Our regional civil protection agency flies drones that send live video to crews on the ground, and a fixed antenna loses the picture when the drone passes round or over them. We are preparing a tender for a small automatic antenna tracker, a pan-tilt head that stands on a tripod.

1. Carry an antenna and receiver of 0.5 kg together, with the centre of mass up to 60 mm in front of the mounting face. The antenna is up to 100 mm square and has four M3 fixings in a cross, 24.4 mm apart across and 19 mm upright.
2. Follow round the full circle and from the horizon to overhead, at 400 deg/s in pan and 120 deg/s in tilt. Aim may occasionally be lost for up to 2 s.
3. Hold 0.98 N m about the tilt axis, which includes wind.
4. Point within 5 degrees of the drone.
5. Fit our tripods: 1/4-20 screw standing up to 5.5 mm, with the ISO 1222 anti-twist pin 14 mm from it.
6. Run from our 12 V nominal packs (12 to 16 V, XT30 plug), at a mean of 10 W or less without the receiver.
7. Take the drone's position by serial line, CAN, or the blanking lines of the receiver's video, and pass the video to a monitor. The receiver takes a three-pin 2.54 mm plug: video, battery, ground.
8. Weigh no more than 550 g without antenna, and pack into 100 x 60 x 170 mm.
9. Survive a passing shower and not hold water.
10. Be set up in the field without a computer. Our workshops must be able to replace either drive with hand tools and no soldering.
11. We expect 400 units a year at no more than EUR 600 each, before tax.

# The design

The antenna sets the loads. With the mounting face 32.5 mm from the tilt axis, its centre of mass is 92.5 mm out, so level holding takes 0.5 x 9.81 x 0.0925 = 0.45 N m. The required 0.98 N m leaves about half for wind. Pan carries no weight on a level tripod, but it must accelerate the load.

**A full circle with six wires through it**

The receiver rides on the head, so battery, ground and video must cross the pan axis, along with three servo wires. A slip ring would allow endless turning. A common six-way capsule is about 12 mm across, which doesn't fit inside a spindle in 10 mm bearings, and it adds cost and a sliding contact in the video. The brief allows 2 s without aim, so I let the head turn 180 degrees each way and swing back a full turn at the limit.

The wires then run straight through a hollow spindle. Six 1.2 mm wires make a 3.7 mm bundle, which passes a PTFE sleeve of 5 mm bore. Below, they have a free loop before a clip, so the twist is spread over a length.

A fixed 3 mm peg meeting the wheel's 3 mm pin would take about 32 degrees off the turn. I use a floating ring instead: with the ring centred, the pin picks up its lug 162 degrees from mid-travel and pushes it another 23 until its tab lands on a polyurethane buffer. That gives 185 degrees each way, just outside the software limit. The ring is milled from 7075, and hard anodised because it slides in its bed.

**Pan drive**

A motor under the spindle would block the wires and raise the head by 20 mm or more. I stand a bought 16 mm gearmotor beside the spindle, under a deck lower than the round drum. This makes the base longer, where the case has room.

The gearmotor runs at 230 rpm and stalls at 0.18 N m. Standing beside the spindle, it needs a gear pair anyway, and that pair can raise its stall torque. Through 24 and 60 teeth at module 0.5, 400 deg/s needs 167 rpm at the motor. On a straight speed-torque line it still gives 0.18 x (1 - 167/230) = 0.05 N m there, or 0.12 N m at the head; stall gives 0.45 N m. The load's inertia is about 0.5 x 0.088² = 0.0039 kg m², so 0.12 N m reaches full speed in roughly 0.23 s. The swing back then takes about 1.1 s, before counting rotor inertia and the antenna's breadth.

At stall the teeth carry 0.18/0.006 = 30 N, about 49 MPa at the root over 3.6 mm of face. Soft C360 yields at about 124 MPa, so brass takes that and hobs easily; a full-speed run into the stop is still to be worked out.

Two 10 x 19 x 5 bearings stand 18 mm apart. The 0.98 N m about the tilt axis also tips the spindle: 0.98/0.018 = 54 N at each, against a static rating of over 500 N for this size. A wave washer preloads them with 15 N. The code wheel sits on the spindle, so the controller reads the head's own angle and not the motor's. Its 720 lines are 0.5 degree apart.

**The tilting end**

A second gearmotor would need its own encoder and a housing. A bought double-ended servo has motor, gears, potentiometer and a rear pivot in one case, and stalls at 3.1 N m, so 0.98 N m is 32% of stall. I use its case as structure, clamped between two identical milled plates on a narrow neck. One arm bolts to the output horn; the other turns on a 6 x 12 x 4 ball bearing on the rear pivot. A single arm would leave the output bearing to take every sideways knock alone.

The tilt axis is 114 mm above the foot. A 100 mm antenna held level then clears the 52 mm deck by 12 mm as it passes over it. The axis also lies 4.5 mm behind the pan axis, as seen from the antenna, which brings the mounting face to 28 mm from the pan axis instead of 32.5.

The wires fill the spindle, so no centre screw can hold the neck. Its 8 mm spigot is a press fit, 0.013 to 0.037 mm tight, with a 2 mm pin to set the angle. If the fit slipped, nothing else would hold the head and antenna, which pull with 6 N when hung upside down. So an M2 set screw goes through the neck's 3.5 mm wall on the antenna side, 0.4 mm deep into a seat in the spigot. A groove all round would cost a quarter of the fit's length. The seat leaves 0.8 mm of the spigot's 1.2 mm wall: 0.98 N m puts about 25 MPa into the plain spigot, and three times that at the seat's edge is still under half the yield stress of 303. The fit's own squeeze at 0.037 mm comes on top and must be worked out for spigot and neck before release; if either yields, the fit must be eased.

**Base, boards and what the price decides**

At 400 a year, die-casting tools for housing and shell might cost EUR 20,000, or EUR 50 on each first-year unit. I mill the structure from 6061 and tumble it; the lower shell, servo plates and bracket are anodised too. The main inside corners of the base are 5.2 mm in radius, so a 10 mm cutter can clear the rooms. Buying both drives complete also serves the price.

Spindle, bush and thrust washer are turned from 303 stainless, with the spindle's journals ground. Gears and the panel's keys are turned from brass, and the gears are then hobbed. The 1 mm display window is laser-cut acrylic.

The front panel carries a small display, two keys, the XT30 plug and two five-pin sockets, so no computer is needed in the field. Two standoffs beside the power plug take its push and pull. The panel board stands behind it. The main board lies under the motor plate with controller, motor bridge, compass and video stage. A 14-way link joins them, folded under the deck and walled off from the pinion.

For rain, the boss round the upper bearing stands 1.5 mm above the drum's flat top, the spindle's collar covers the bearing but for a 0.5 mm gap, and a 2 mm hole drains the lowest floor. The top is solid round the boss: four pockets 5.5 mm deep would save 9 g there, but hold about 3 ml of rain.

**Assembly and service**

The spindle is pressed into the neck, secured with the set screw, and goes in from above; the key follows through the open front and the wheel from below. The motor plate comes next with lower bearing, motor, pinion and stop ring, then the preload parts, code wheel and main board. The servo is held over the open neck while its wires drop down the funnel, and their crimps are clicked into plugs afterwards. Arms, cross plate, panel and lower shell close it.

To change the servo, the crimps are drawn out of their housings. The gearmotor is a longer job: its screws go in from above, so the head's crimps, main board, code wheel, spindle nut and motor plate must come out first. Its spare must be ordered with leads and plug fitted.

**Check against the brief**

- Antenna: fit met, with fixings 24.4 and 19 mm apart and 100 mm square clearing the deck by 12 mm. Carrying 0.5 kg isn't shown until the press fit is worked out.
- Travel: met, 360 degrees in pan and 0 to 110 in tilt.
- Pan speed: to be tested. In still air on a level tripod 0.12 N m is left at 400 deg/s; wind, a slope and the 2 s limit with the largest antenna need a trial.
- Tilt speed: to be tested. At 32% of stall torque the servo needs about 175 deg/s unloaded.
- Tilt torque: met for short holds, 0.98 against 3.1 N m stall; heating under a long hold is to be tested.
- Pointing within 5 degrees: to be tested. The compass shares the base with the motor and needs calibration.
- Tripod: met, with 6.5 mm of thread for the 5.5 mm screw and a pin seat 14 mm away.
- Supply: XT30 plug met; running from 12 to 16 V isn't shown, as the boards' converters aren't in the model yet. Power is to be measured: servo 4.0 W, pan 3.0 W and logic 1.7 W come to about 9.5 W with converter losses, both axes at rated load.
- Signals: to be tested. The two sockets and the receiver lead carry the lines, but decoding depends on boards and firmware.
- Mass: met, about 480 g against 550.
- Packing: met, 78.5 x 45 x 146.5 mm against 100 x 60 x 170, over the sockets, with the bracket upright and the receiver lead folded in.
- Shower: to be tested. The base drains, and the drum's flat top has no pockets to fill. The pan gap has no seal, so survival needs a trial, and a collar wider than the boss if water gets in.
- Field set-up: to be tested with the firmware; display and keys are there for it. Drive replacement: to be tested in a workshop.
- Price: not costed; parts, machining and assembly must be priced against EUR 600. Milling without casting tools, bought drives, no slip ring and one plate for both servo sides serve it.

Some weak spots stay open. The press fit carries the head, and the neck's side wall beside it is 1.25 mm at its thinnest, so it needs that stress sum and a pull test; the set screw only catches the head if the fit slips. A worn spindle can't be changed without a press. There is no brake, so the antenna may sag without power. There is no stop button either; pulling the power plug is the stop. The agency must be asked whether these will do; if not, a tilt brake, a stop switch and a spare spindle ready in its neck must be added.

design.py (build123d, millimetres) builds the pieces and their assembly, and ends with product, the parts list, where each made piece names the folder of its shop programs. Its other words: bodies: what moves as one, the first standing still; joins: how the copies of a body hold; joints: a tree, each at 0 in the pose drawn; flexible: thin and springy; stops: copies that meet at the end of a range; couples: gears, screws, belts and cables; followers: pushed along until they touch; cables: drawn only; order: each copy with the way it comes from, and how far; show: about six seconds of the product at work; stands: false if it is held, hung or bolted down; mounted: what a wall, door or bench holds; pushed: stays until it is moved on; carries: the load of its use; yearly: how many are made in a year; spec: the ratings, loads, sizes and flows of such a product; drives: what moves each axis; tools: tool points with their payload; tolerances: datums, sizes and fits that matter, by piece. Part 1 of 3:

FILE: design.py
"""Miniature pan-tilt antenna tracker. The pan axis is z, the panel faces +x, the drive arm is on the -y side."""
import math

from build123d import *


# ---------------------------------------------------------------- axes
PAN_POSE, TILT_POSE = -2, 4
PAN_TRAVEL, TILT_TRAVEL = 360, 110
TILT_X, TILT_Z = 4.5, 114

# ---------------------------------------------------------------- base, outside
BASE_R, BASE_FRONT = 22.5, 43.5
SPLIT_Z, DECK_Z, RIM_Z = 30, 52, 58
RIM_FILLET, RIM_CHAMFER = 3, 0.7
BOSS_R, BOSS_Z = 11, 59.5  # above the rim, so that rain spills outward and not into the bearing
DECK_CHAMFER, DECK_CHAMFER_X, FOOT_CHAMFER = 1.5, 17, 1
EDGE = 0.4  # broken edges and lead-ins
VEE_OVER = 0.5  # a stopped chamfer's run-out cone stands this far outside the edge
SHELL_SCREWS = [(x, s * y) for x, y in ((-6, 18.5), (29.3, 19.5)) for s in (-1, 1)]
NOTCH_W, NOTCH_H, NOTCH_FLARE = 6, 3.2, 35
WEEP_X, WEEP_D = 39.5, 2  # drains the floor's lowest step
TRIPOD_D, TRIPOD_PITCH, TRIPOD_DEPTH = 6.35, 1.27, 6.5  # 1/4-20 UNC, ISO 1222
TRIPOD_CORE, TRIPOD_DRILLED = 5.1, 8.5
TRIPOD_PIN_X, TRIPOD_PIN_D, TRIPOD_PIN_DEPTH = -14, 5, 5.5  # seat for the anti-twist pin of a video tripod, ISO 1222

# ---------------------------------------------------------------- base, inside
ROOM_R, MOUTH_Y, ROOM_TAPER, ROOM_FILLET, SCREW_BOSS_R = 19.5, 15.7, (20, 26), 5.2, 3.3
STEP_X, STEP_Z, PIT_X, PIT_Z, TRIPOD_BOSS_R = 2, 4, 23, 1.2, 5  # from each x on the floor drops to that z
ROOM_END = BASE_FRONT + 8  # the rooms' outlines run out past the open end
FLOOR_Z, LEDGE_Z, CEILING_Z = 9.5, 41.5, 50
GEAR_ROOM_R, PINION_ROOM_R, FRONT_ROOM_X, GATE_W = 16.4, 7.5, 30, 6
SHELL_DOWELS = [(36.5, s * 19) for s in (-1, 1)]
DOWEL_D, DOWEL_L, DOWEL_SET, DOWEL_TIGHT, DOWEL_SLIP = 2.5, 6, 3.5, 2.48, 2.52  # ISO 2338
PIN_D, PIN_FREE = 2, 2.05  # ISO 2338, clocks the neck on the spindle
STOP_PIN_D, STOP_PIN_TIGHT = 3, 2.98  # ISO 2338

# ---------------------------------------------------------------- pan drive
BEARING_BORE, BEARING_D, BEARING_W, BEARING_SHOULDER_D = 10, 19, 5, 17  # 6800
BEARING_SEAT, IDLER_SEAT = 18.99, 11.99  # M7, which leaves these thin bearings their play
RACE_R, RACE_OUT = 0.8, 0.5
UPPER_BEARING_Z, LOWER_BEARING_Z = 51.5, 33.5
MODULE, WHEEL_TEETH, PINION_TEETH, BACKLASH = 0.5, 60, 24, 0.04
RATIO = WHEEL_TEETH / PINION_TEETH
MOTOR_X = MODULE * (WHEEL_TEETH + PINION_TEETH) / 2
HUB_Z, HUB_H, SET_SCREW_H = 41.8, 3.6, 1.8  # both gears
WHEEL_W, WHEEL_HUB_D, WHEEL_NOSE_D = 3.6, 17.6, 11.6
KEYWAY_W, KEYWAY_L, KEYWAY_DEPTH, KEYWAY_TO, KEYWAY_Z = 2, 8, 1.2, 6, 45.9  # DIN 6885 A 2 x 2, as the spindle is hollow
PINION_W, PINION_HUB_D = 4, 8
MOTOR_Z, MOTOR_D, GEARBOX_L, CAN_D, CAN_FLATS, CAN_L = 39, 16, 13.5, 15.5, 12, 18.5
MOTOR_BOSS_D, MOTOR_SCREW_Y, SHAFT_D, SHAFT_L, SHAFT_FLAT = 5, 5.5, 3, 10, 1
MOTOR_TAG_Y, MOTOR_TAG_L = 5, 2
PLATE_GAP, PLATE_FRONT = 0.5, 30.3
PLATE_T = LEDGE_Z - LOWER_BEARING_Z
PLATE_SCREWS = [(x, s * y) for x, y in ((8.5, 16.3), (26, 12)) for s in (-1, 1)]
PLATE_DOWELS = [(13.6, s * 13) for s in (-1, 1)]
RING_D, RING_BORE, RING_T, RING_PLAY, RING_SWING = 25, 13, 2, 0.15, 23  # floating stop ring
TAB_R, TAB_ANGLE, LUG_R, LUG_ANGLE, LUG_H, RING_FILLET = 16.1, 9, 9.3, 10, 5.6, 1.1
STOP_PIN_R, BUFFER_R, BUFFER_D, BUFFER_L, BUFFER_SEAT, BUFFER_PLAY = 10.8, 14.7, 4, 3.5, 3.9, 0.1
TAB_ROOM_R = BUFFER_R + BUFFER_D / 2 + BUFFER_PLAY
BUFFER_ANGLE = TAB_ANGLE + RING_SWING + math.degrees(math.asin(BUFFER_D / 2 / BUFFER_R))
SPINDLE_BORE, SPINDLE_END_D, SPINDLE_END_Z = 5.6, 8, 24
SLEEVE_D, SLEEVE_BORE, SLEEVE_Z, FLARE_D, FLARE_T, FLARE_ROOM = 5.5, 5, 18.5, 7.5, 0.3, 0.4
THREAD_D, THREAD_PITCH, THREAD_Z, RELIEF_D, RELIEF_W = 9, 0.75, 28.5, 7.9, 1.3
JOURNAL_D, SHANK_D, SHOULDER_D, FLAT_DEPTH = 10, 9.97, 12, 0.4
LOWER_JOURNAL_D = 9.99  # the wave washer slides the lower bearing's ring along it
COLLAR_D, COLLAR_Z, COLLAR_TOP, NECK_SEAT_D = 18, 57, 60, 15
SPIGOT_D, SPIGOT_L, SPIGOT_TIGHT, NECK_PIN_X, NECK_PIN_SET = 8, 9, 0.03, 5.7, 2.5
SPIGOT_BAND = [-0.002, 0.007]  # 8 u6 in the neck's H7: this fit carries the head
CATCH_H, CATCH_X, CATCH_D = 6, 3.6, 2.2  # seat in the spigot for the set screw that catches the head if the fit slips
WAVE_D, WAVE_T, WAVE_H, WAVE_FREE = 12.6, 0.2, 0.8, 1.18
JOURNAL_Z = LOWER_BEARING_Z - WAVE_H
WASHER_D, WASHER_BORE, WASHER_T, NUT_FLATS, NUT_T = 13, 9.1, 1.5, 11, 2
CODE_D, CODE_T, CODE_HUB_D, CODE_H, CODE_SCREW_H, CODE_TRACK_R = 24, 0.5, 14, 4.3, 2.4, 10
READER = (4, 3.4, 1.1)

# ---------------------------------------------------------------- boards
BOARD_T, BOARD_GAP, BOARD_FRONT, BOARD_WIRE_HOLE, BOARD_MOTOR_GAP = 1.6, 0.7, 34.5, 9, 0.6
POST_FLATS, POST_STUD, MAIN_POST_L, PANEL_POST_L = 4, 3, 12, 5
MAIN_POSTS = [(-15.3, 0), (18.5, -14.5), (18.5, 14.5)]
MAIN_BOARD_Z = LOWER_BEARING_Z - MAIN_POST_L - BOARD_T
PLUG_ROW_X = 10.2  # the sockets under the main board
PLUG_Y = {"receiver": -13, "motor": -4.8, "servo": 4.2, "power": 13.9}
LINK_X, LINK_WAYS, LINK_Z, POWER_OUT = 30.8, 14, 26, (10.6, 6.4)  # the harnesses between the boards
# JST crimp housings: pitch, width beyond the end contacts, thickness, its middle from the contacts, length, height when mated
JST = {"XH": (2.5, 3.2, 4.1, 0.5, 7.5, 9.8), "PH": (2, 2.3, 2.9, 0.55, 6.3, 8), "SH": (1, 1.4, 1.3, 0, 5, 6.3)}
PLUG_KIND = {"receiver": ("PH", 3), "motor": ("PH", 2), "servo": ("XH", 3), "power": ("XH", 2)}
LINK_BEHIND, LINK_FOLD_Z = 1.45, 47  # the link's socket stands off its board; its slack is folded under the deck
POWER_LOOP = (19, 10.1, 4.5)  # x, z and radius of the power lead's slack
CLIP_D, CLIP_W, CLIP_T, CLIP_BEND, CLIP_REACH = 3.6, 5, 1, 0.5, 6.5  # grips both leads, under the main board's rear screw
PANEL_BOARD_W, PANEL_BOARD_Z = 30, (1.8, 49.4)
PANEL_POSTS = [(s * 12.4, z) for z in (24.5, 44) for s in (-1, 1)]
PLUG_POSTS, PLUG_POST_FLATS = [(-12.7, 8.3), (1.2, 4.6)], 3  # each side of the power plug: they take its push and pull

# ---------------------------------------------------------------- panel: (u, v) is (y, z) of the base
PANEL_T, PANEL_CORNER = 5.5, 1.5
PILOT_T, PILOT_V, PILOT_PLAY = 1, 18, 0.1
PANEL_SCREWS = [(s * 18.6, DECK_Z / 2 + t * 22.4) for s in (-1, 1) for t in (-1, 1)]
PANEL_SCREW_BORE, PANEL_SCREW_SINK = 6, 3.1
PANEL_CHAMFER, SIDE_CHAMFER_L, TOP_CHAMFER_L = 2.5, 31, 24
SCREEN_V, SCREEN_W, SCREEN_H, SCREEN_R = 38.7, 18.4, 14, 1.1
SCREEN_BEVEL = 2.5  # at 45 degrees
WINDOW_W, WINDOW_H, WINDOW_T, WINDOW_R, WINDOW_SEAT, WINDOW_PLAY = 20.8, 18.8, 1, 1.5, 2, 0.2
KEY_V, KEY_U, KEY_D, KEY_HOLE, KEY_TOP = 22, 4.5, 2.4, 2.5, 4.3
KEY_FLANGE_D, KEY_FLANGE_T, KEY_SEAT_D, KEY_SEAT_DEPTH, KEY_TRAVEL = 4, 0.9, 4.5, 1.4, 0.25
OVAL_W, OVAL_H, OVAL_STEP, OVAL_DROP, OVAL_STEPS = 18.8, 9.6, 1.15, 0.7, 3
SOCKET_U, SOCKET_V, SOCKET_EAR, SOCKET_D, SOCKET_L = 9.8, 12.8, 6.6, 6.4, 7
SOCKET_FLANGE_T, SOCKET_FLANGE_R, SOCKET_EAR_R, SOCKET_COLLAR_D, SOCKET_BORE = 1.2, 4.5, 2, 7, 5.4
SOCKET_TAIL, SOCKET_HOLE, SOCKET_BEAD, CONTACT_D = 8.5, 6.5, 0.2, 0.6
SOCKET_PINS = [(1.7 * math.cos(math.radians(90 + 72 * k)), 1.7 * math.sin(math.radians(90 + 72 * k))) for k in range(-2, 3)]
XT30_U, XT30_V, XT30_W, XT30_H, XT30_L, XT30_PITCH, XT30_PLAY = -7, 3.9, 10.2, 5.2, 10.7, 5, 0.2  # XT30UPB-M
XT30_PLUS_R, XT30_MINUS_R = 0.9, 2
SWITCH_W, SWITCH_BODY_H, SWITCH_H, SWITCH_SPAN, SWITCH_STEM_D = 6, 3.5, 5, 9, 3.5
OLED_GLASS, OLED_CARRIER, OLED_STAND, OLED_PIN_V, OLED_PITCH = (18.5, 18, 1.6), (19, 19.8, 1.2), 2.5, 47.4, 2.54
OLED_PINS = [((k - 1.5) * OLED_PITCH, OLED_PIN_V) for k in range(4)]
PLUG_POST_L = PILOT_T + PANEL_POST_L
PANEL_BOARD_X = BASE_FRONT - PLUG_POST_L

# ---------------------------------------------------------------- neck
NECK_W, NECK_Z, NECK_TOP, NECK_KNEE = 18.5, 61.3, 81.2, 71.2
NECK_FRONT, NECK_BACK, NECK_HEEL, NECK_FILLET, NECK_CHAMFER = -7.5, 15.5, 10.8, 1.5, 0.7
NECK_WALL, NECK_POCKET, NECK_POCKET_R, NECK_POCKET_TOP, NECK_POCKET_NECK = 2.1, 4, 1.6, 79.6, 74.4
NECK_POCKET_FILLET, NECK_POCKET_EDGE = 1, 0.3
WIRE_ROOM_X, WIRE_ROOM_W, WIRE_ROOM_Z, WIRE_NOTCH_Z = (-3.6, 14.4), 8.8, 72, 78.6
FUNNEL_D = 5.8  # leads the wires into the sleeve

# ---------------------------------------------------------------- servo and its plates, from the tilt axis
SERVO_W, SERVO_TOP, SERVO_BOTTOM, SERVO_R, SERVO_SHOULDER, SERVO_FACE = 20.5, 10.3, -31.3, 1.6, 11.75, 12.9
SERVO_L, SERVO_MID = SERVO_TOP - SERVO_BOTTOM, (SERVO_TOP + SERVO_BOTTOM) / 2
SERVO_SEAMS, SERVO_PORT, SERVO_LABEL_V, SERVO_SCALLOP_R = (-0.8, -6), (-2.5, -5.4), -18.7, 3.2
SERVO_HOLES = [(s * 8.75, SERVO_MID + t * 19.3) for t in (-1, 1) for s in (-1, 1)]
SPLINE_D, SPLINE_TEETH, SPLINE_TOP = 5.9, 25, 16.2  # 25-tooth servo spline
CHEEK_W, CHEEK_TOP, CHEEK_T, CHEEK_R, CHEEK_PLAY = 23.2, 11.7, 4, 1.5, 0.1
CHEEK_WINDOW_W, CHEEK_WINDOW_L, CHEEK_WINDOW_R = 16, 37.4, 1.6
FOOT_U, FOOT_V, FOOT_R, ARCH_R, ARCH_TOP = 8, -36, 2.9, 4.4, -33.2
EAR_R, EAR_T, EAR_FILLET, EAR_COVE = 2.3, 2.2, 3.2, 1
SIDE_EAR, SIDE_EAR_ROOT, TOP_EAR, TOP_EAR_ROOT = (14.5, -18.7), (-23, -4.5), (0, 14.5), 4.6
SPACER_SPOTS = [(-SIDE_EAR[0], SIDE_EAR[1]), SIDE_EAR, TOP_EAR]
SPACER_D, SPACER_THREAD, SPACER_END = 3.5, 5, 0.15

# ---------------------------------------------------------------- bracket, from the tilt axis
BRACKET_GAP, ARM_T, ARM_W, ARM_L, ARM_END_CHAMFER = 31.5, 4, 21, 32.5, 1.2
ARM_SCREWS, ARM_SCREW_BORE, ARM_SCREW_SINK = [(-29.2, s * 7.2) for s in (-1, 1)], 5.8, 2.6
ARM_SLOTS, ARM_SLOT_L, ARM_SLOT_W, ARM_SLOT_DEPTH, ARM_SLOT_FILLET = [(-17.2, s * 6.8) for s in (-1, 1)], 15.6, 5.2, 2.8, 1
ARM_HOLE_X, SUNK_HOLE_D, SUNK_D = -22.5, 3.2, 6
HORN_D, HORN_T, HORN_PCD, HORN_HOLE, HORN_HUB_D, HORN_HUB_H = 19, 2.15, 14, 3.2, 8, 1.45
IDLER_BORE, IDLER_D, IDLER_W, IDLER_RING_D = 6, 12, 4, 7.4  # MR126
IDLER_BOSS_D, IDLER_BOSS_T, IDLER_LIP_D, IDLER_SPIGOT, BUSH_FLANGE_T = 19, 1.5, 10.6, 1.5, 0.5
CROSS_T, CROSS_EAR_V, CROSS_EAR_R, CROSS_SIDE_U = 6, 9.5, 3.4, 12.2
CROSS_BORE, CROSS_RECESS_D, CROSS_RECESS_DEPTH = 10, 13, 4
CROSS_SLOTS, CROSS_SLOT_L, CROSS_SLOT_W, CROSS_SLOT_DEPTH = [(s * 10.8, t * 4) for s in (-1, 1) for t in (-1, 1)], 7.2, 3.2, 2
CROSS_SLOT_FILLET = 1
CROSS_HOLES = [(-CROSS_SIDE_U, 0), (CROSS_SIDE_U, 0), (0, -CROSS_EAR_V), (0, CROSS_EAR_V)]  # M3, for the antenna

# ---------------------------------------------------------------- leads
WIRE_D, WIRE_PITCH = 1.2, 1.25
PLUG_AT, PLUG_DROOP, PLUG_ROLL = (40.7, -3.5, 96.9), 34, 78
PLUG_CORE, PLUG_HOOD = (7.8, 2.6, 5), (10.4, 4, 17.5)

# ---------------------------------------------------------------- threads and screw holes
PITCH = {2: 0.4, 2.5: 0.45, 3: 0.5}
CORE = {2: 1.6, 2.5: 2.05, 3: 2.5}
CLEAR = {2: 2.2, 2.5: 2.7, 3: 3.3}
SHELL_TAP, PANEL_TAP, PLATE_TAP, POST_TAP, PLUG_POST_TAP, NECK_TAP, CROSS_TAP = 10, 7, 5.5, 3.8, 3.6, 5.5, 7.6  # depths
FROM_BELOW, FROM_FRONT = (180, 0, 0), (0, 90, 0)


# ================================================================ shared shapes
def polar(r, angle):
    return r * math.cos(math.radians(angle)), r * math.sin(math.radians(angle))


def turned(*profile):
    """A solid of revolution about z through (radius, z) points."""
    return Solid.revolve(Face(Wire.make_polygon([(r, 0, z) for r, z in profile])), 360, Axis.Z)


def drilled(d, depth, lead=0.0):
    """A blind hole from z = 0 downward, with its drill point and a lead-in."""
    mouth = [(d / 2 + lead, 0), (d / 2, -lead)] if lead else [(d / 2, 0)]
    return turned((0, 0), *mouth, (d / 2, -depth), (0, -depth - 0.3 * d))


def tap_drill_depth(d, depth):
    return depth + 2 * PITCH[d]


def tapped(d, depth):
    """A blind metric thread from z = 0 downward, over its core hole."""
    core, end = CORE[d] / 2, tap_drill_depth(d, depth)
    return turned((0, 0), (d / 2, 0), (d / 2, -depth), (core, -depth), (core, -end), (0, -end - 0.6 * core))


def seat(d, depth, lead=EDGE):
    """A flat-bottomed bore from z = 0 downward, with a lead-in."""
    return turned((0, 0), (d / 2 + lead, 0), (d / 2, -lead), (d / 2, -depth), (0, -depth))


def stopped_chamfer(length, size):
    """A 90 degree vee along x under z = 0 that runs out in a cone at each end."""
    deep = size + VEE_OVER
    with BuildPart() as vee:
        with BuildSketch(Plane.YZ):
            Polygon((-deep, 0), (0, -deep), (deep, 0), align=None)
        extrude(amount=length / 2, both=True)
        with Locations((-length / 2, 0), (length / 2, 0)):
            add(turned((0, 0), (deep, 0), (0, -deep)))
    return vee.part


def corners_near(sketch, *spots):
    return [sketch.vertices().sort_by_distance((*spot, 0))[0] for spot in spots]


def edges_at(part, z):
    return part.edges().filter_by(lambda e: abs(e.bounding_box().min.Z - z) < 1e-3 and abs(e.bounding_box().max.Z - z) < 1e-3)


def tangent_point(centre, r, point, side):
    """Where the line from a point touches a circle; side is 1 or -1."""
    dx, dy = point[0] - centre[0], point[1] - centre[1]
    x, y = polar(r, math.degrees(math.atan2(dy, dx) + side * math.acos(r / math.hypot(dx, dy))))
    return centre[0] + x, centre[1] + y


def ear(centre, r, root_a, root_b):
    """A round ear with straight flanks; its roots run anticlockwise about the piece."""
    with BuildSketch() as s:
        Polygon(root_a, tangent_point(centre, r, root_a, 1), centre, tangent_point(centre, r, root_b, -1), root_b, align=None)
        with Locations(centre):
            Circle(r)
    return s.sketch


def sector(r, middle, half_angle):
    with BuildSketch() as s:
        with BuildLine():
            Polyline(polar(r, middle + half_angle), (0, 0), polar(r, middle - half_angle))
            CenterArc((0, 0), r, middle - half_angle, 2 * half_angle)
        make_face()
    return s.sketch


def gear_outline(teeth):
    """Involute teeth, 20 degrees, one of them on +x."""
    pitch_r = MODULE * teeth / 2
    base_r, root_r, tip_r = pitch_r * math.cos(math.radians(20)), pitch_r - 1.25 * MODULE, pitch_r + MODULE

    def involute(r):
        angle = math.acos(min(base_r / r, 1))
        return math.tan(angle) - angle

    def half(r):
        return math.degrees((math.pi * MODULE / 2 - BACKLASH) / (2 * pitch_r) + involute(pitch_r) - involute(r))

    radii, step = [root_r + (tip_r - root_r) * k / 5 for k in range(6)], 360 / teeth
    edges = []
    for middle in (k * step for k in range(teeth)):
        rise, fall = ([polar(r, middle + side * half(r)) for r in radii] for side in (-1, 1))
        edges += [Edge.make_spline([Vector(p) for p in rise]), Edge.make_three_point_arc(rise[-1], polar(tip_r, middle), fall[-1]),
                  Edge.make_spline([Vector(p) for p in fall[::-1]]),
                  Edge.make_three_point_arc(fall[0], polar(root_r, middle + step / 2), polar(root_r, middle + step - half(root_r)))]
    return Face(Wire(edges))


# ================================================================ base
def base_outline():
    with BuildSketch() as s:
        with BuildLine():
            Polyline((0, -BASE_R), (BASE_FRONT, -BASE_R), (BASE_FRONT, BASE_R), (0, BASE_R))
            CenterArc((0, 0), BASE_R, 90, 180)
        make_face()
    return s.sketch


def room_outline(gap=0.0, front=ROOM_END):
    """The room in housing and shell, open toward the panel."""
    r, mouth, (taper_from, taper_to) = ROOM_R - gap, MOUTH_Y - gap, ROOM_TAPER
    boss, blend = Vector(SHELL_SCREWS[1]), ROOM_FILLET - gap
    inner, apart = ROOM_R - ROOM_FILLET, SCREW_BOSS_R + ROOM_FILLET  # the blends' centres: from the wall's middle, and from the screw
    angle = math.degrees(math.atan2(boss.Y, boss.X) + math.acos((inner ** 2 + boss.length ** 2 - apart ** 2) / (2 * inner * boss.length)))
    centres = [Vector(polar(inner, angle)), Vector(boss.X + math.sqrt(apart ** 2 - (boss.Y - inner) ** 2), inner)]
    rear, fore = (c + (boss - c) * blend / apart for c in centres)
    with BuildSketch() as s:
        with BuildLine():
            RadiusArc((-r, 0), polar(r, angle), r)
            RadiusArc(polar(r, angle), rear, blend)
            RadiusArc(rear, fore, -SCREW_BOSS_R - gap)
            RadiusArc(fore, (centres[1].X, r), blend)
            Polyline((centres[1].X, r), (taper_from - gap / 3, r), (taper_to - gap / 3, mouth), (front, mouth), (front, 0))
            mirror(about=Plane.XZ)
        make_face()
        fillet(corners_near(s, *[(x, k * y) for x, y in ((taper_from, r), (taper_to, mouth)) for k in (-1, 1)]), blend)
    return s.sketch


def floor_outline(x):
    """The part of the room that lies beyond x."""
    with BuildSketch() as s:
        add(room_outline())
        with Locations((x, 0)):
            Rectangle(4 * BASE_R, 4 * BASE_R, align=(Align.MAX, Align.CENTER), mode=Mode.SUBTRACT)
        fillet(s.vertices().group_by(Axis.X)[0], ROOM_FILLET)
    return s.sketch


def step_outline():
    """Room for the leads' bends, round the boss of the tripod thread."""
    with BuildSketch() as s:
        add(floor_outline(STEP_X))
        Circle(TRIPOD_BOSS_R, mode=Mode.SUBTRACT)
        fillet(corners_near(s, (STEP_X, -TRIPOD_BOSS_R), (STEP_X, TRIPOD_BOSS_R)), ROOM_FILLET)
    return s.sketch


def pit_outline():
    """Room for the panel board's foot and the power lead's plug."""
    return rounded((PIT_X + ROOM_END) / 2, 0, ROOM_END - PIT_X, 2 * MOUTH_Y, ROOM_FILLET)


def gear_room_outline():
    with BuildSketch() as s:
        Circle(GEAR_ROOM_R)
        add(slot(MOTOR_X / 2, 0, MOTOR_X + 2 * PINION_ROOM_R, 2 * PINION_ROOM_R))
    return s.sketch


def gate_outline():
    """The way for the wheel's key and set screw, through the wall that keeps the link from the pinion."""
    return slot(FRONT_ROOM_X, 0, 3 * GATE_W, GATE_W)


def notch_outline(x, y):
    """The notch in the floor's edge that takes a shell screw's head; in the round end it flares to the rear."""
    out = y + math.copysign(NOTCH_W, y)
    with BuildSketch() as s:
        if x < 0:
            Polygon((x, y), (x, out), (x - NOTCH_W * math.tan(math.radians(NOTCH_FLARE)), out), align=None)
            offset(amount=NOTCH_W / 2)
        else:
            with Locations((x, (y + out) / 2)):
                SlotCenterToCenter(NOTCH_W, NOTCH_W, rotation=90)
    return s.sketch


def make_upper_housing():
    with BuildPart() as housing:
        extrude(Plane.XY.offset(SPLIT_Z) * base_outline(), RIM_Z - SPLIT_Z)
        with BuildSketch(Plane.XZ) as deck:  # the deck, blended into the drum
            with Locations((BASE_R, DECK_Z)):
                Rectangle(BASE_FRONT, 2 * (RIM_Z - DECK_Z), align=Align.MIN)
            fillet(corners_near(deck, (BASE_R, DECK_Z)), RIM_FILLET)
        revolve(axis=Axis.Z, mode=Mode.SUBTRACT)
        add(turned((BASE_R - RIM_CHAMFER, RIM_Z), (BASE_R + 1, RIM_Z), (BASE_R + 1, RIM_Z - RIM_CHAMFER - 1)), mode=Mode.SUBTRACT)
        with Locations(*[((DECK_CHAMFER_X + BASE_FRONT + 4) / 2, s * (BASE_R + VEE_OVER), DECK_Z) for s in (-1, 1)]):
            add(stopped_chamfer(BASE_FRONT + 4 - DECK_CHAMFER_X, DECK_CHAMFER), mode=Mode.SUBTRACT)
        add(turned((0, RIM_Z), (BOSS_R, RIM_Z), (BOSS_R, BOSS_Z - EDGE), (BOSS_R - EDGE, BOSS_Z), (0, BOSS_Z)))
        with Locations((0, 0, BOSS_Z)):
            add(seat(BEARING_SEAT, BOSS_Z - UPPER_BEARING_Z), mode=Mode.SUBTRACT)
            Hole(BEARING_SHOULDER_D / 2, BOSS_Z - LEDGE_Z)
        extrude(Plane.XY.offset(SPLIT_Z) * room_outline(), LEDGE_Z - SPLIT_Z, dir=(0, 0, 1), mode=Mode.SUBTRACT)
        for outline in (gear_room_outline(), floor_outline(FRONT_ROOM_X), gate_outline()):
            extrude(Plane.XY.offset(SPLIT_Z) * outline, CEILING_Z - SPLIT_Z, dir=(0, 0, 1), mode=Mode.SUBTRACT)
        with Locations(*[(*p, SPLIT_Z) for p in SHELL_SCREWS]):
            add(tapped(3, SHELL_TAP), rotation=FROM_BELOW, mode=Mode.SUBTRACT)
        with Locations(*[(*p, LEDGE_Z) for p in PLATE_SCREWS]):
            add(tapped(2.5, PLATE_TAP), rotation=FROM_BELOW, mode=Mode.SUBTRACT)
        with Locations(*[(*p, SPLIT_Z) for p in SHELL_DOWELS], *[(*p, LEDGE_Z) for p in PLATE_DOWELS]):
            add(drilled(DOWEL_TIGHT, DOWEL_SET + 1, 0.3), rotation=FROM_BELOW, mode=Mode.SUBTRACT)
        with Locations(*[(BASE_FRONT, u, v) for u, v in PANEL_SCREWS if v > SPLIT_Z]):
            add(tapped(3, PANEL_TAP), rotation=FROM_FRONT, mode=Mode.SUBTRACT)
    return housing.part


def make_lower_shell():
    with BuildPart() as shell:
        extrude(base_outline(), SPLIT_Z, dir=(0, 0, 1))
        chamfer(edges_at(shell, 0).filter_by(lambda e: e.center().X < BASE_FRONT - 1), FOOT_CHAMFER)
        extrude(Plane.XY.offset(FLOOR_Z) * room_outline(), SPLIT_Z, dir=(0, 0, 1), mode=Mode.SUBTRACT)
        for outline, z in ((step_outline(), STEP_Z), (pit_outline(), PIT_Z)):
            extrude(Plane.XY.offset(z) * outline, FLOOR_Z - z, dir=(0, 0, 1), mode=Mode.SUBTRACT)
        with Locations((WEEP_X, 0)):
            Hole(WEEP_D / 2, STEP_Z)
        for spot in SHELL_SCREWS:
            extrude(notch_outline(*spot), NOTCH_H, dir=(0, 0, 1), mode=Mode.SUBTRACT)
        with Locations(*SHELL_SCREWS):
            Hole(CLEAR[3] / 2, SPLIT_Z)
        with Locations(*[(*p, SPLIT_Z) for p in SHELL_DOWELS]):
            add(drilled(DOWEL_SLIP, DOWEL_L - DOWEL_SET + 1.2, 0.3), mode=Mode.SUBTRACT)
        add(seat(TRIPOD_D, TRIPOD_DEPTH), rotation=FROM_BELOW, mode=Mode.SUBTRACT)
        Cylinder(TRIPOD_CORE / 2, 2 * TRIPOD_DRILLED, mode=Mode.SUBTRACT)
        with Locations((TRIPOD_PIN_X, 0)):
            add(drilled(TRIPOD_PIN_D, TRIPOD_PIN_DEPTH, EDGE), rotation=FROM_BELOW, mode=Mode.SUBTRACT)
        with Locations(*[(BASE_FRONT, u, v) for u, v in PANEL_SCREWS if v < SPLIT_Z]):
            add(tapped(3, PANEL_TAP), rotation=FROM_FRONT, mode=Mode.SUBTRACT)
    return shell.part


# ================================================================ panel
def panel_outline():
    with BuildSketch() as s:
        Rectangle(2 * BASE_R, DECK_Z, align=(Align.CENTER, Align.MIN))
        chamfer(s.vertices().group_by(Axis.Y)[-1], PANEL_CORNER)
        chamfer(s.vertices().group_by(Axis.Y)[0], FOOT_CHAMFER)
    return s.sketch


def rounded(u, v, w, h, r):
    with BuildSketch() as s:
        with Locations((u, v)):
            RectangleRounded(w, h, r)
    return s.sketch


def slot(u, v, length, width):
    with BuildSketch() as s:
        with Locations((u, v)):
            SlotOverall(length, width)
    return s.sketch


def pilot_outline():
    top = CEILING_Z - PILOT_PLAY
    return rounded(0, (PILOT_V + top) / 2, 2 * (MOUTH_Y - PILOT_PLAY), top - PILOT_V, 2)


def window_outline(play=0.0):
    return rounded(0, SCREEN_V, WINDOW_W + 2 * play, WINDOW_H + 2 * play, WINDOW_R + play)


def oval_outline(step):
    return slot(0, KEY_V, OVAL_W - 2 * step * OVAL_STEP, OVAL_H - 2 * step * OVAL_STEP)


def xt30_outline(play=0.0):
    """Square at the plus pole, rounded at the minus pole."""
    with BuildSketch() as s:
        with Locations((XT30_U, XT30_V)):
            Rectangle(XT30_W + 2 * play, XT30_H + 2 * play)
        plus, minus = s.vertices().group_by(Axis.X)
        fillet(plus, XT30_PLUS_R + play)
        fillet(corners_near(s, *[(p.X, p.Y) for p in minus]), XT30_MINUS_R + play)
    return s.sketch


SOCKET_SPOTS = [(s * SOCKET_U, SOCKET_V) for s in (-1, 1)]
SOCKET_SCREWS = [(u + s * SOCKET_EAR, v) for u, v in SOCKET_SPOTS for s in (-1, 1)]
KEY_SPOTS = [(s * KEY_U, KEY_V) for s in (-1, 1)]
XT30_PINS = [(XT30_U + s * XT30_PITCH / 2, XT30_V) for s in (-1, 1)]
PANEL_CHAMFERS = [((s * (BASE_R + VEE_OVER), DECK_Z / 2), 90, SIDE_CHAMFER_L) for s in (-1, 1)] + [((0, DECK_Z + VEE_OVER), 0, TOP_CHAMFER_L)]


def make_front_panel():
    """Its back lies on z = 0, its face looks to +z."""
    face = Plane.XY.offset(PANEL_T)
    with BuildPart() as panel:
        extrude(panel_outline(), PANEL_T, dir=(0, 0, 1))
        chamfer(edges_at(panel, PANEL_T), EDGE)
        extrude(pilot_outline(), PILOT_T, dir=(0, 0, -1))
        chamfer(edges_at(panel, -PILOT_T), EDGE)
        for middle, angle, length in PANEL_CHAMFERS:
            with Locations((*middle, PANEL_T)):
                add(stopped_chamfer(length, PANEL_CHAMFER), rotation=(0, 0, angle), mode=Mode.SUBTRACT)
        for depth in (0, SCREEN_BEVEL + 0.5):  # the mitred bevel round the display
            with BuildSketch(face.offset(-depth)):
                with Locations((0, SCREEN_V)):
                    Rectangle(SCREEN_W + 2 * (SCREEN_BEVEL - depth), SCREEN_H + 2 * (SCREEN_BEVEL - depth))
        loft(ruled=True, mode=Mode.SUBTRACT)
        extrude(rounded(0, SCREEN_V, SCREEN_W, SCREEN_H, SCREEN_R), PANEL_T, both=True, mode=Mode.SUBTRACT)
        extrude(window_outline(WINDOW_PLAY), WINDOW_SEAT, both=True, mode=Mode.SUBTRACT)
        for step in range(OVAL_STEPS):
            extrude(face * oval_outline(step), (step + 1) * OVAL_DROP, both=True, mode=Mode.SUBTRACT)
        extrude(xt30_outline(XT30_PLAY), PANEL_T, both=True, mode=Mode.SUBTRACT)
        with Locations(*[(*p, PANEL_T) for p in PANEL_SCREWS]):
            CounterBoreHole(CLEAR[3] / 2, PANEL_SCREW_BORE / 2, PANEL_SCREW_SINK)
        with Locations(*KEY_SPOTS):
            Hole(KEY_HOLE / 2)
        with Locations(*[(*p, -PILOT_T) for p in KEY_SPOTS]):
            Hole(KEY_SEAT_D / 2, KEY_SEAT_DEPTH)
        with Locations(*SOCKET_SPOTS):
            Hole(SOCKET_HOLE / 2)
        with Locations(*SOCKET_SCREWS):
            Hole(1)  # M2
        with Locations(*[(*p, -PILOT_T) for p in PANEL_POSTS]):
            add(tapped(2, POST_TAP), rotation=FROM_BELOW, mode=Mode.SUBTRACT)
        with Locations(*PLUG_POSTS):
            add(tapped(2, PLUG_POST_TAP), rotation=FROM_BELOW, mode=Mode.SUBTRACT)
    return panel.part


def make_window():
    with BuildPart() as window:
        extrude(window_outline(), WINDOW_T, dir=(0, 0, 1))
    return window.part


KEY_L = KEY_TOP + PILOT_T
KEY_PROFILE = [(0, 0), (KEY_FLANGE_D / 2, 0), (KEY_FLANGE_D / 2, KEY_FLANGE_T), (KEY_D / 2, KEY_FLANGE_T), (KEY_D / 2, KEY_L - 0.3), (KEY_D / 2 - 0.3, KEY_L), (0, KEY_L)]


def make_key():
    with BuildPart() as key:
        with BuildSketch(Plane.XZ):
            Polygon(*KEY_PROFILE, align=None)
        revolve(axis=Axis.Z)
    return key.part


def panel_board_outline():
    low, high = PANEL_BOARD_Z
    return rounded(0, (low + high) / 2, PANEL_BOARD_W, high - low, 1.5)


def make_panel_board():
    """Carries display, keys, sockets and power plug"""
    with BuildPart() as board:
        extrude(panel_board_outline(), BOARD_T, dir=(0, 0, 1))
        for spots, d in ((PANEL_POSTS + PLUG_POSTS, CLEAR[2]), (XT30_PINS, 1.8), (OLED_PINS, 1), ([(u + x, v + y) for u, v in SOCKET_SPOTS for x, y in SOCKET_PINS], 0.8)):
            with Locations(*spots):
                Hole(d / 2)
    return board.part


def main_board_outline():
    with BuildSketch() as s:
        add(room_outline(BOARD_GAP, BOARD_FRONT))
        fillet(s.vertices().group_by(Axis.X)[-1], 1.5)
        Circle(BOARD_WIRE_HOLE / 2, mode=Mode.SUBTRACT)
        with Locations((MOTOR_X, 0)):
            add(can_outline(BOARD_MOTOR_GAP), mode=Mode.SUBTRACT)
    return s.sketch


def make_main_board():
    """Controller, regulators, motor bridge, compass, video and CAN"""
    with BuildPart() as board:
        extrude(main_board_outline(), BOARD_T, dir=(0, 0, 1))
        with Locations(*MAIN_POSTS):
            Hole(CLEAR[2] / 2)
    return board.part


# ================================================================ pan drive
def tab_room_outline():
    """The stop ring's bed, with the arc in which its tab swings; the arc's ends back the two buffers."""
    end_r = TAB_ROOM_R - BUFFER_R
    half_angle = BUFFER_ANGLE + math.degrees(math.asin(end_r / BUFFER_R))
    with BuildSketch() as s:
        add(sector(TAB_ROOM_R, 180, half_angle))
        fillet(s.vertices().group_by(Axis.X)[0], end_r)
        Circle(RING_D / 2 + RING_PLAY)
        fillet(corners_near(s, *[polar(RING_D / 2 + RING_PLAY, 180 + k * half_angle) for k in (-1, 1)]), RING_FILLET)
    return s.sketch


BUFFER_SPOTS = [polar(BUFFER_R, 180 + s * BUFFER_ANGLE) for s in (-1, 1)]
MOTOR_SCREWS = [(MOTOR_X, s * MOTOR_SCREW_Y) for s in (-1, 1)]
MOTOR_SINK_D = 4.5  # ISO 10642 M2


def make_motor_plate():
    """Holds lower bearing and gearmotor at their centre distance"""
    with BuildPart() as plate:
        extrude(room_outline(PLATE_GAP, PLATE_FRONT), PLATE_T, dir=(0, 0, 1))
        add(seat(BEARING_SEAT, BEARING_W), rotation=FROM_BELOW, mode=Mode.SUBTRACT)
        Hole(BEARING_SHOULDER_D / 2)
        with Locations((MOTOR_X, 0)):
            add(seat(MOTOR_D + 0.2, MOTOR_Z - LOWER_BEARING_Z), rotation=FROM_BELOW, mode=Mode.SUBTRACT)
            Hole(MOTOR_BOSS_D / 2)
        extrude(Plane.XY.offset(PLATE_T) * tab_room_outline(), RING_T, both=True, mode=Mode.SUBTRACT)
        with Locations(*[(*p, PLATE_T) for p in BUFFER_SPOTS]):
            Hole(BUFFER_SEAT / 2, BUFFER_L)
        with Locations(*[(*p, PLATE_T) for p in MOTOR_SCREWS]):
            CounterSinkHole(CLEAR[2] / 2, MOTOR_SINK_D / 2, counter_sink_angle=90)
        with Locations(*PLATE_SCREWS):
            Hole(CLEAR[2.5] / 2)
        with Locations(*[(*p, PLATE_T) for p in PLATE_DOWELS]):
            add(seat(DOWEL_SLIP, PLATE_T, 0.3), mode=Mode.SUBTRACT)
        with Locations(*MAIN_POSTS):
            add(tapped(2, POST_TAP), rotation=FROM_BELOW, mode=Mode.SUBTRACT)
    return plate.part


def ring_outline():
    with BuildSketch() as s:
        Circle(RING_D / 2)
        add(sector(TAB_R, 180, TAB_ANGLE))
        fillet(corners_near(s, *[polar(RING_D / 2, 180 + k * TAB_ANGLE) for k in (-1, 1)]), RING_FILLET)
    return s.sketch


def lug_outline():
    with BuildSketch() as s:
        add(sector(RING_D / 2, 0, LUG_ANGLE))
        Circle(LUG_R, mode=Mode.SUBTRACT)
    return s.sketch


def make_stop_ring():
    """The wheel's pin takes the lug along until the tab lands on a buffer, just past a full turn"""
    with BuildPart() as ring:
        extrude(ring_outline(), RING_T, dir=(0, 0, 1))
        extrude(lug_outline(), LUG_H, dir=(0, 0, 1))
        Hole(RING_BORE / 2)
    return ring.part


SPIGOT_TOP = NECK_Z + SPIGOT_L
FLAT_X, FLAT_TOP = SPINDLE_END_D / 2 - FLAT_DEPTH, THREAD_Z - 0.3
KEYWAY = Plane((SHANK_D / 2 - KEYWAY_DEPTH, 0, KEYWAY_Z), x_dir=(0, 0, 1), z_dir=(1, 0, 0))


def spindle_profile(stock=0.0):
    """(radius, z) from the lower end up; stock is what the journals and the spigot keep for grinding."""
    end, thread, relief, shank = SPINDLE_END_D / 2 - 0.015, THREAD_D / 2, RELIEF_D / 2, SHANK_D / 2
    lower, journal, spigot = (d / 2 + stock for d in (LOWER_JOURNAL_D, JOURNAL_D, SPIGOT_D + SPIGOT_TIGHT))
    upper_top = UPPER_BEARING_Z + BEARING_W
    return [(end - 0.3, SPINDLE_END_Z), (end, SPINDLE_END_Z + 0.3), (end, THREAD_Z), (thread, THREAD_Z + 0.5), (thread, JOURNAL_Z - RELIEF_W),
            (relief, JOURNAL_Z - RELIEF_W), (relief, JOURNAL_Z), (lower - 0.2, JOURNAL_Z), (lower, JOURNAL_Z + 0.2),
            (lower, LOWER_BEARING_Z + BEARING_W + 0.5), (shank + stock, LOWER_BEARING_Z + BEARING_W + 0.5), (shank + stock, UPPER_BEARING_Z),
            (journal, UPPER_BEARING_Z), (journal, upper_top), (SHOULDER_D / 2, upper_top), (SHOULDER_D / 2, COLLAR_Z),
            (COLLAR_D / 2 - 0.3, COLLAR_Z), (COLLAR_D / 2, COLLAR_Z + 0.3), (COLLAR_D / 2, COLLAR_TOP - 0.3), (COLLAR_D / 2 - 0.3, COLLAR_TOP),
            (NECK_SEAT_D / 2, COLLAR_TOP), (NECK_SEAT_D / 2, NECK_Z), (spigot, NECK_Z), (spigot, SPIGOT_TOP - 0.8), (spigot - 0.3, SPIGOT_TOP)]


def make_spindle():
    """Hollow, for the two leads."""
    bore = SPINDLE_BORE / 2
    with BuildPart() as spindle:
        with BuildSketch(Plane.XZ):
            Polygon(*spindle_profile(), (bore + EDGE, SPIGOT_TOP), (bore, SPIGOT_TOP - EDGE), (bore, SPINDLE_END_Z + EDGE), (bore + EDGE, SPINDLE_END_Z), align=None)
        revolve(axis=Axis.Z)
        with BuildSketch(KEYWAY):
            SlotOverall(KEYWAY_L, KEYWAY_W)
        extrude(amount=KEYWAY_W, mode=Mode.SUBTRACT)
        with Locations((FLAT_X, 0, SPINDLE_END_Z)):  # flat for the code wheel's set screw
            Box(2, JOURNAL_D, FLAT_TOP - SPINDLE_END_Z, align=(Align.MIN, Align.CENTER, Align.MIN), mode=Mode.SUBTRACT)
        with Locations((NECK_PIN_X, 0, NECK_Z)):
            add(drilled(PIN_FREE, NECK_PIN_SET), mode=Mode.SUBTRACT)
        with Locations((-CATCH_X, 0, NECK_Z + CATCH_H)):  # seat for the neck's set screw
            Cylinder(CATCH_D / 2, SPIGOT_D, rotation=(0, -90, 0), align=(Align.CENTER, Align.CENTER, Align.MIN), mode=Mode.SUBTRACT)
    return spindle.part


WHEEL_H = UPPER_BEARING_Z - HUB_Z


def gear_blank(teeth, width, hub_d, nose=None):
    """(radius, z) of a gear's outside from its hub up; nose is (diameter, top)."""
    tip, top = MODULE * (teeth + 2) / 2, HUB_H + width
    blank = [(hub_d / 2 - 0.3, 0), (hub_d / 2, 0.3), (hub_d / 2, HUB_H), (tip - 0.3, HUB_H), (tip, HUB_H + 0.3), (tip, top - 0.3), (tip - 0.3, top)]
    return blank + ([(nose[0] / 2, top), (nose[0] / 2, nose[1])] if nose else [])


def gear(teeth, blank, bore):
    top = blank[-1][1]
    with BuildPart() as g:
        with BuildSketch(Plane.XZ):
            Polygon(*blank, (bore / 2 + 0.3, top), (bore / 2, top - 0.3), (bore / 2, 0.3), (bore / 2 + 0.3, 0), align=None)
        revolve(axis=Axis.Z)
        extrude(gear_outline(teeth), top, dir=(0, 0, 1), mode=Mode.INTERSECT)
        with Locations((0, 0, SET_SCREW_H)):  # M2 set screw, on the shaft's flat or key
            Cylinder(1, blank[1][0] + 1, rotation=FROM_FRONT, align=(Align.CENTER, Align.CENTER, Align.MIN), mode=Mode.SUBTRACT)
    return g.part


WHEEL_BLANK = gear_blank(WHEEL_TEETH, WHEEL_W, WHEEL_HUB_D, (WHEEL_NOSE_D, WHEEL_H))
PINION_BLANK = gear_blank(PINION_TEETH, PINION_W, PINION_HUB_D)


def make_wheel():
    with BuildPart() as wheel:
        add(gear(WHEEL_TEETH, WHEEL_BLANK, JOURNAL_D))
        Box(KEYWAY_TO, KEYWAY_W, WHEEL_H, align=(Align.MIN, Align.CENTER, Align.MIN), mode=Mode.SUBTRACT)
        with Locations((-STOP_PIN_R, 0)):
            Hole(STOP_PIN_TIGHT / 2)
    return wheel.part


def make_pinion():
    with BuildPart() as pinion:
        add(gear(PINION_TEETH, PINION_BLANK, SHAFT_D))
    return pinion.part


def make_thrust_washer():
    """The nut draws it onto the spindle's shoulder, which sets the wave washer's height"""
    with BuildPart() as washer:
        with BuildSketch():
            Circle(WASHER_D / 2)
            Circle(WASHER_BORE / 2, mode=Mode.SUBTRACT)
        extrude(amount=WASHER_T)
    return washer.part


# ================================================================ head
NECK_SCREWS = [(TILT_X + s * FOOT_U, TILT_Z + FOOT_V) for s in (-1, 1)]
SPIGOT_HOLE_L = SPIGOT_L + FLARE_ROOM


def neck_outline():
    """Seen from the drive side: (x, z)."""
    with BuildSketch() as s:
        Polygon((NECK_FRONT, NECK_Z), (NECK_HEEL, NECK_Z), (NECK_BACK, NECK_KNEE), (NECK_BACK, NECK_TOP), (NECK_FRONT, NECK_TOP), align=None)
        fillet(corners_near(s, (NECK_BACK, NECK_TOP), (NECK_FRONT, NECK_TOP), (NECK_BACK, NECK_KNEE)), NECK_FILLET)
    return s.sketch


def neck_pocket_outline():
    """Follows the neck's walls, and rises between the two screws."""
    lean = (NECK_BACK - NECK_HEEL) / (NECK_KNEE - NECK_Z)
    front, back, low = NECK_FRONT + NECK_WALL, NECK_BACK - NECK_WALL, NECK_Z + NECK_WALL
    heel = NECK_HEEL + NECK_WALL * (lean - math.hypot(1, lean))
    knee = low + (back - heel) / lean
    with BuildSketch() as s:
        Polygon((front, low), (heel, low), (back, knee), (TILT_X + ARCH_R, NECK_POCKET_NECK + 2), (TILT_X + ARCH_R - 1, NECK_POCKET_TOP),
                (TILT_X - ARCH_R + 1, NECK_POCKET_TOP), (TILT_X - ARCH_R - 1, NECK_POCKET_NECK), (front, NECK_POCKET_NECK), align=None)
        fillet(s.vertices(), NECK_POCKET_R)
    return s.sketch


def wire_room_outline(back=WIRE_ROOM_X[1]):
    return rounded((WIRE_ROOM_X[0] + back) / 2, 0, back - WIRE_ROOM_X[0], WIRE_ROOM_W, 2.1)

def make_neck():
    with BuildPart() as neck:
        extrude(Plane.XZ * neck_outline(), NECK_W / 2, both=True)
        sides = neck.faces().filter_by(Plane.XZ)
        chamfer([e for side in sides for e in side.edges()], NECK_CHAMFER)
        for s in (-1, 1):
            extrude(Plane.XZ.offset(s * NECK_W / 2) * neck_pocket_outline(), NECK_POCKET, both=True, mode=Mode.SUBTRACT)
        drive_side, *floors, idler_side = neck.faces().filter_by(Plane.XZ).sort_by(Axis.Y)
        fillet([e for floor in floors for e in floor.edges()], NECK_POCKET_FILLET)
        chamfer([e for side in (drive_side, idler_side) for e in side.inner_wires()[0].edges()], NECK_POCKET_EDGE)
        for s in (-1, 1):
            with Locations(*[(x, -s * NECK_W / 2, z) for x, z in NECK_SCREWS]):
                add(tapped(3, NECK_TAP), rotation=(s * 90, 0, 0), mode=Mode.SUBTRACT)
        extrude(Plane.XY.offset(WIRE_ROOM_Z) * wire_room_outline(), NECK_TOP - WIRE_ROOM_Z, dir=(0, 0, 1), mode=Mode.SUBTRACT)
        extrude(Plane.XY.offset(WIRE_NOTCH_Z) * wire_room_outline(NECK_BACK + 4), NECK_TOP - WIRE_NOTCH_Z, dir=(0, 0, 1), mode=Mode.SUBTRACT)
        with Locations((0, 0, NECK_Z)):
            add(seat(SPIGOT_D, SPIGOT_HOLE_L, 0.3), rotation=FROM_BELOW, mode=Mode.SUBTRACT)
        with Locations((0, 0, WIRE_ROOM_Z)):
            CounterSinkHole(SLEEVE_BORE / 2, FUNNEL_D / 2, WIRE_ROOM_Z - NECK_Z, counter_sink_angle=90)
        with Locations((NECK_PIN_X, 0, NECK_Z)):
            add(drilled(PIN_FREE, DOWEL_L - NECK_PIN_SET), rotation=FROM_BELOW, mode=Mode.SUBTRACT)
        with Locations((0, 0, NECK_Z + CATCH_H)):  # M2 set screw, into the spigot's seat
            Cylinder(1, 1 - NECK_FRONT, rotation=(0, -90, 0), align=(Align.CENTER, Align.CENTER, Align.MIN), mode=Mode.SUBTRACT)
    return neck.part


def cheek_outline(ears=False):
    """A servo plate: the frame with its two feet, and with ears the three thin lugs for the spacers."""
    half, hip, arch_v = CHEEK_W / 2, SERVO_BOTTOM - 1, ARCH_TOP - ARCH_R
    outer = tangent_point((FOOT_U, FOOT_V), FOOT_R, (half, hip), -1)
    with BuildSketch() as s:
        Polygon((-half, CHEEK_TOP), (-half, hip), (-outer[0], outer[1]), (-FOOT_U, FOOT_V), (FOOT_U, FOOT_V), outer, (half, hip), (half, CHEEK_TOP), align=None)
        fillet(s.vertices().group_by(Axis.Y)[-1], CHEEK_R)
        with Locations((-FOOT_U, FOOT_V), (FOOT_U, FOOT_V)):
            Circle(FOOT_R)
        inner = polar(FOOT_R, 205)
        flank = (FOOT_U + inner[0], FOOT_V + inner[1])
        crown = polar(ARCH_R, 25)
        Polygon((-FOOT_U, FOOT_V), (-flank[0], flank[1]), (-crown[0], arch_v + crown[1]), (crown[0], arch_v + crown[1]), flank, (FOOT_U, FOOT_V), (0, hip), align=None)
        Polygon((-flank[0], flank[1]), flank, (crown[0], arch_v + crown[1]), (-crown[0], arch_v + crown[1]), align=None, mode=Mode.SUBTRACT)
        with Locations((0, arch_v)):
            Circle(ARCH_R, mode=Mode.SUBTRACT)
        if ears:
            side = ear(SIDE_EAR, EAR_R, (half, SIDE_EAR_ROOT[0]), (half, SIDE_EAR_ROOT[1]))
            add([side, side.mirror(Plane.YZ), ear(TOP_EAR, EAR_R, (TOP_EAR_ROOT, CHEEK_TOP), (-TOP_EAR_ROOT, CHEEK_TOP))])
            fillet(corners_near(s, *[(k * half, v) for k in (-1, 1) for v in SIDE_EAR_ROOT], *[(k * TOP_EAR_ROOT, CHEEK_TOP) for k in (-1, 1)]), EAR_FILLET)
    return s.sketch


def servo_outline(play=0.0):
    return rounded(0, SERVO_MID, SERVO_W + 2 * play, SERVO_L + 2 * play, SERVO_R + play)


def cheek_window_outline(play=0.0):
    return rounded(0, SERVO_MID, CHEEK_WINDOW_W - 2 * play, CHEEK_WINDOW_L - 2 * play, CHEEK_WINDOW_R - play)


CHEEK_POCKET = SERVO_SHOULDER - NECK_W / 2
CHEEK_FEET = [(s * FOOT_U, FOOT_V) for s in (-1, 1)]


def make_servo_plate():
    """Its inner face lies on z = 0; the same piece serves both sides."""
    with BuildPart() as plate:
        extrude(cheek_outline(ears=True), CHEEK_T, dir=(0, 0, 1))
        for plane, frame in ((Plane.XZ, CHEEK_W / 2), (Plane.XZ.rotated((0, 0, 180)), CHEEK_W / 2), (Plane.YZ, CHEEK_TOP)):
            with BuildSketch(plane):  # thins a lug, and blends it into the frame
                with Locations((frame, EAR_T)):
                    RectangleRounded(CHEEK_W, CHEEK_T, EAR_COVE, align=Align.MIN)
            extrude(amount=SERVO_L, both=True, mode=Mode.SUBTRACT)
        chamfer(edges_at(plate, CHEEK_T), 0.3)
        extrude(servo_outline(CHEEK_PLAY), CHEEK_POCKET, dir=(0, 0, 1), mode=Mode.SUBTRACT)
        extrude(cheek_window_outline(), CHEEK_T, dir=(0, 0, 1), mode=Mode.SUBTRACT)
        with Locations(*SERVO_HOLES, *SPACER_SPOTS):
            Hole(CLEAR[2] / 2)
        with Locations(*CHEEK_FEET):
            Hole(CLEAR[3] / 2)
    return plate.part


def make_spacer():
    with BuildPart() as spacer:
        Cylinder(SPACER_D / 2, NECK_W)
        chamfer(spacer.edges().filter_by(GeomType.CIRCLE), SPACER_END)
        for s, turn in ((1, (0, 0, 0)), (-1, FROM_BELOW)):
            with Locations((0, 0, s * NECK_W / 2)):
                add(tapped(2, SPACER_THREAD), rotation=turn, mode=Mode.SUBTRACT)
    return spacer.part


# ================================================================ bracket
def arm_outline():
    with BuildSketch() as s:
        with BuildLine():
            Polyline((0, ARM_W / 2), (-ARM_L, ARM_W / 2), (-ARM_L, -ARM_W / 2), (0, -ARM_W / 2))
            CenterArc((0, 0), ARM_W / 2, -90, 180)
        make_face()
    return s.sketch


def arm():
    """What both arms share; the inner face lies on z = 0."""
    with BuildPart() as a:
        extrude(arm_outline(), ARM_T, dir=(0, 0, 1))
        chamfer(edges_at(a, ARM_T).filter_by(lambda e: e.center().X > 1 - ARM_L), 0.3)
        with Locations((-ARM_L - VEE_OVER, 0, ARM_T)):
            add(stopped_chamfer(ARM_W + 2, ARM_END_CHAMFER), rotation=(0, 0, 90), mode=Mode.SUBTRACT)
        for spot in ARM_SLOTS:
            extrude(Plane.XY.offset(ARM_T) * slot(*spot, ARM_SLOT_L, ARM_SLOT_W), ARM_SLOT_DEPTH, both=True, mode=Mode.SUBTRACT)
        fillet(edges_at(a, ARM_T - ARM_SLOT_DEPTH), ARM_SLOT_FILLET)
        chamfer([e for rim in a.faces().sort_by(Axis.Z)[-1].inner_wires() for e in rim.edges()], 0.3)
        with Locations(*[(*p, ARM_T) for p in ARM_SCREWS]):
            CounterBoreHole(CLEAR[3] / 2, ARM_SCREW_BORE / 2, ARM_SCREW_SINK)
        with Locations((ARM_HOLE_X, 0, ARM_T)):
            CounterSinkHole(SUNK_HOLE_D / 2, SUNK_D / 2, counter_sink_angle=90)
    return a.part


def make_drive_arm():
    with BuildPart() as a:
        add(arm())
        with Locations((0, 0, ARM_T)):
            add(seat(HORN_HUB_D, ARM_T, 0.3), mode=Mode.SUBTRACT)
        with PolarLocations(HORN_PCD / 2, 8):
            Hole(HORN_HOLE / 2)
    return a.part


def make_idler_arm():
    with BuildPart() as a:
        add(arm())
        Cylinder(IDLER_BOSS_D / 2, IDLER_BOSS_T, align=(Align.CENTER, Align.CENTER, Align.MAX))
        with Locations((0, 0, ARM_T)):
            add(seat(IDLER_SEAT, IDLER_W, 0.3), mode=Mode.SUBTRACT)
        Hole(IDLER_LIP_D / 2)
    return a.part


BUSH_L = IDLER_SPIGOT + IDLER_W
BUSH_PROFILE = [(IDLER_BORE / 2 - 0.31, 0), (IDLER_BORE / 2 - 0.01, 0.3), (IDLER_BORE / 2 - 0.01, BUSH_L), (IDLER_RING_D / 2, BUSH_L), (IDLER_RING_D / 2, BUSH_L + BUSH_FLANGE_T)]


def make_idler_bush():
    """Carries the idler bearing on the servo's rear pivot, and clamps its inner ring."""
    with BuildPart() as bush:
        with BuildSketch(Plane.XZ):
            Polygon((CLEAR[2.5] / 2, 0), *BUSH_PROFILE, (CLEAR[2.5] / 2, BUSH_L + BUSH_FLANGE_T), align=None)
        revolve(axis=Axis.Z)
    return bush.part


def cross_outline():
    with BuildSketch() as s:
        Rectangle(BRACKET_GAP, ARM_W)
        with Locations(*CROSS_HOLES[2:]):
            Circle(CROSS_EAR_R)
        fillet(corners_near(s, *[(k * CROSS_EAR_R, t * ARM_W / 2) for k in (-1, 1) for t in (-1, 1)]), EAR_FILLET)
    return s.sketch


CROSS_SCREW_Z = -ARM_SCREWS[0][0] - (ARM_L - CROSS_T)


def make_cross_plate():
    """Its back lies on z = 0; the antenna lies on its face, and its screws go in from that side."""
    with BuildPart() as plate:
        extrude(cross_outline(), CROSS_T, dir=(0, 0, 1))
        with Locations((0, 0, CROSS_T)):
            add(seat(CROSS_RECESS_D, CROSS_RECESS_DEPTH, 0.3), mode=Mode.SUBTRACT)
        Hole(CROSS_BORE / 2)
        for spot in CROSS_SLOTS:
            extrude(Plane.XY.offset(CROSS_T) * slot(*spot, CROSS_SLOT_L, CROSS_SLOT_W), CROSS_SLOT_DEPTH, both=True, mode=Mode.SUBTRACT)
        fillet(edges_at(plate, CROSS_T - CROSS_SLOT_DEPTH), CROSS_SLOT_FILLET)
        with Locations(*CROSS_HOLES):
            add(seat(3, CROSS_T, (SUNK_D - 3) / 2), rotation=FROM_BELOW, mode=Mode.SUBTRACT)
        for s in (-1, 1):
            with Locations(*[(s * BRACKET_GAP / 2, v, CROSS_SCREW_Z) for _, v in ARM_SCREWS]):
                add(tapped(3, CROSS_TAP), rotation=(0, s * 90, 0), mode=Mode.SUBTRACT)
    return plate.part


# ================================================================ bought units
UP = (Align.CENTER, Align.CENTER, Align.MIN)
DOWN = (Align.CENTER, Align.CENTER, Align.MAX)


def can_outline(gap=0.0):
    with BuildSketch() as s:
        Circle(CAN_D / 2 + gap)
        Rectangle(CAN_FLATS + 2 * gap, 2 * CAN_D, mode=Mode.INTERSECT)
        fillet(s.vertices(), 1.5)
    return s.sketch


def make_gearmotor():
    """Its face lies on z = 0"""
    with BuildPart() as motor:
        Cylinder(MOTOR_D / 2, GEARBOX_L, align=DOWN)
        chamfer(motor.edges().filter_by(GeomType.CIRCLE), 0.3)
        Cylinder(MOTOR_BOSS_D / 2 - 0.015, 1.5, align=UP)
        extrude(Plane.XY.offset(-GEARBOX_L) * can_outline(), CAN_L, dir=(0, 0, -1))
        with Locations((0, 0, -GEARBOX_L - CAN_L)):
            Cylinder(2.5, 1, align=DOWN)  # rear bush
            with Locations((0, -MOTOR_TAG_Y), (0, MOTOR_TAG_Y)):
                Box(1.6, 0.4, MOTOR_TAG_L, align=DOWN)  # solder tags
        with Locations((0, -MOTOR_SCREW_Y), (0, MOTOR_SCREW_Y)):
            Hole(1, 3.5)
        Hole(SHAFT_D / 2 + 0.02, 5)
    return motor.part
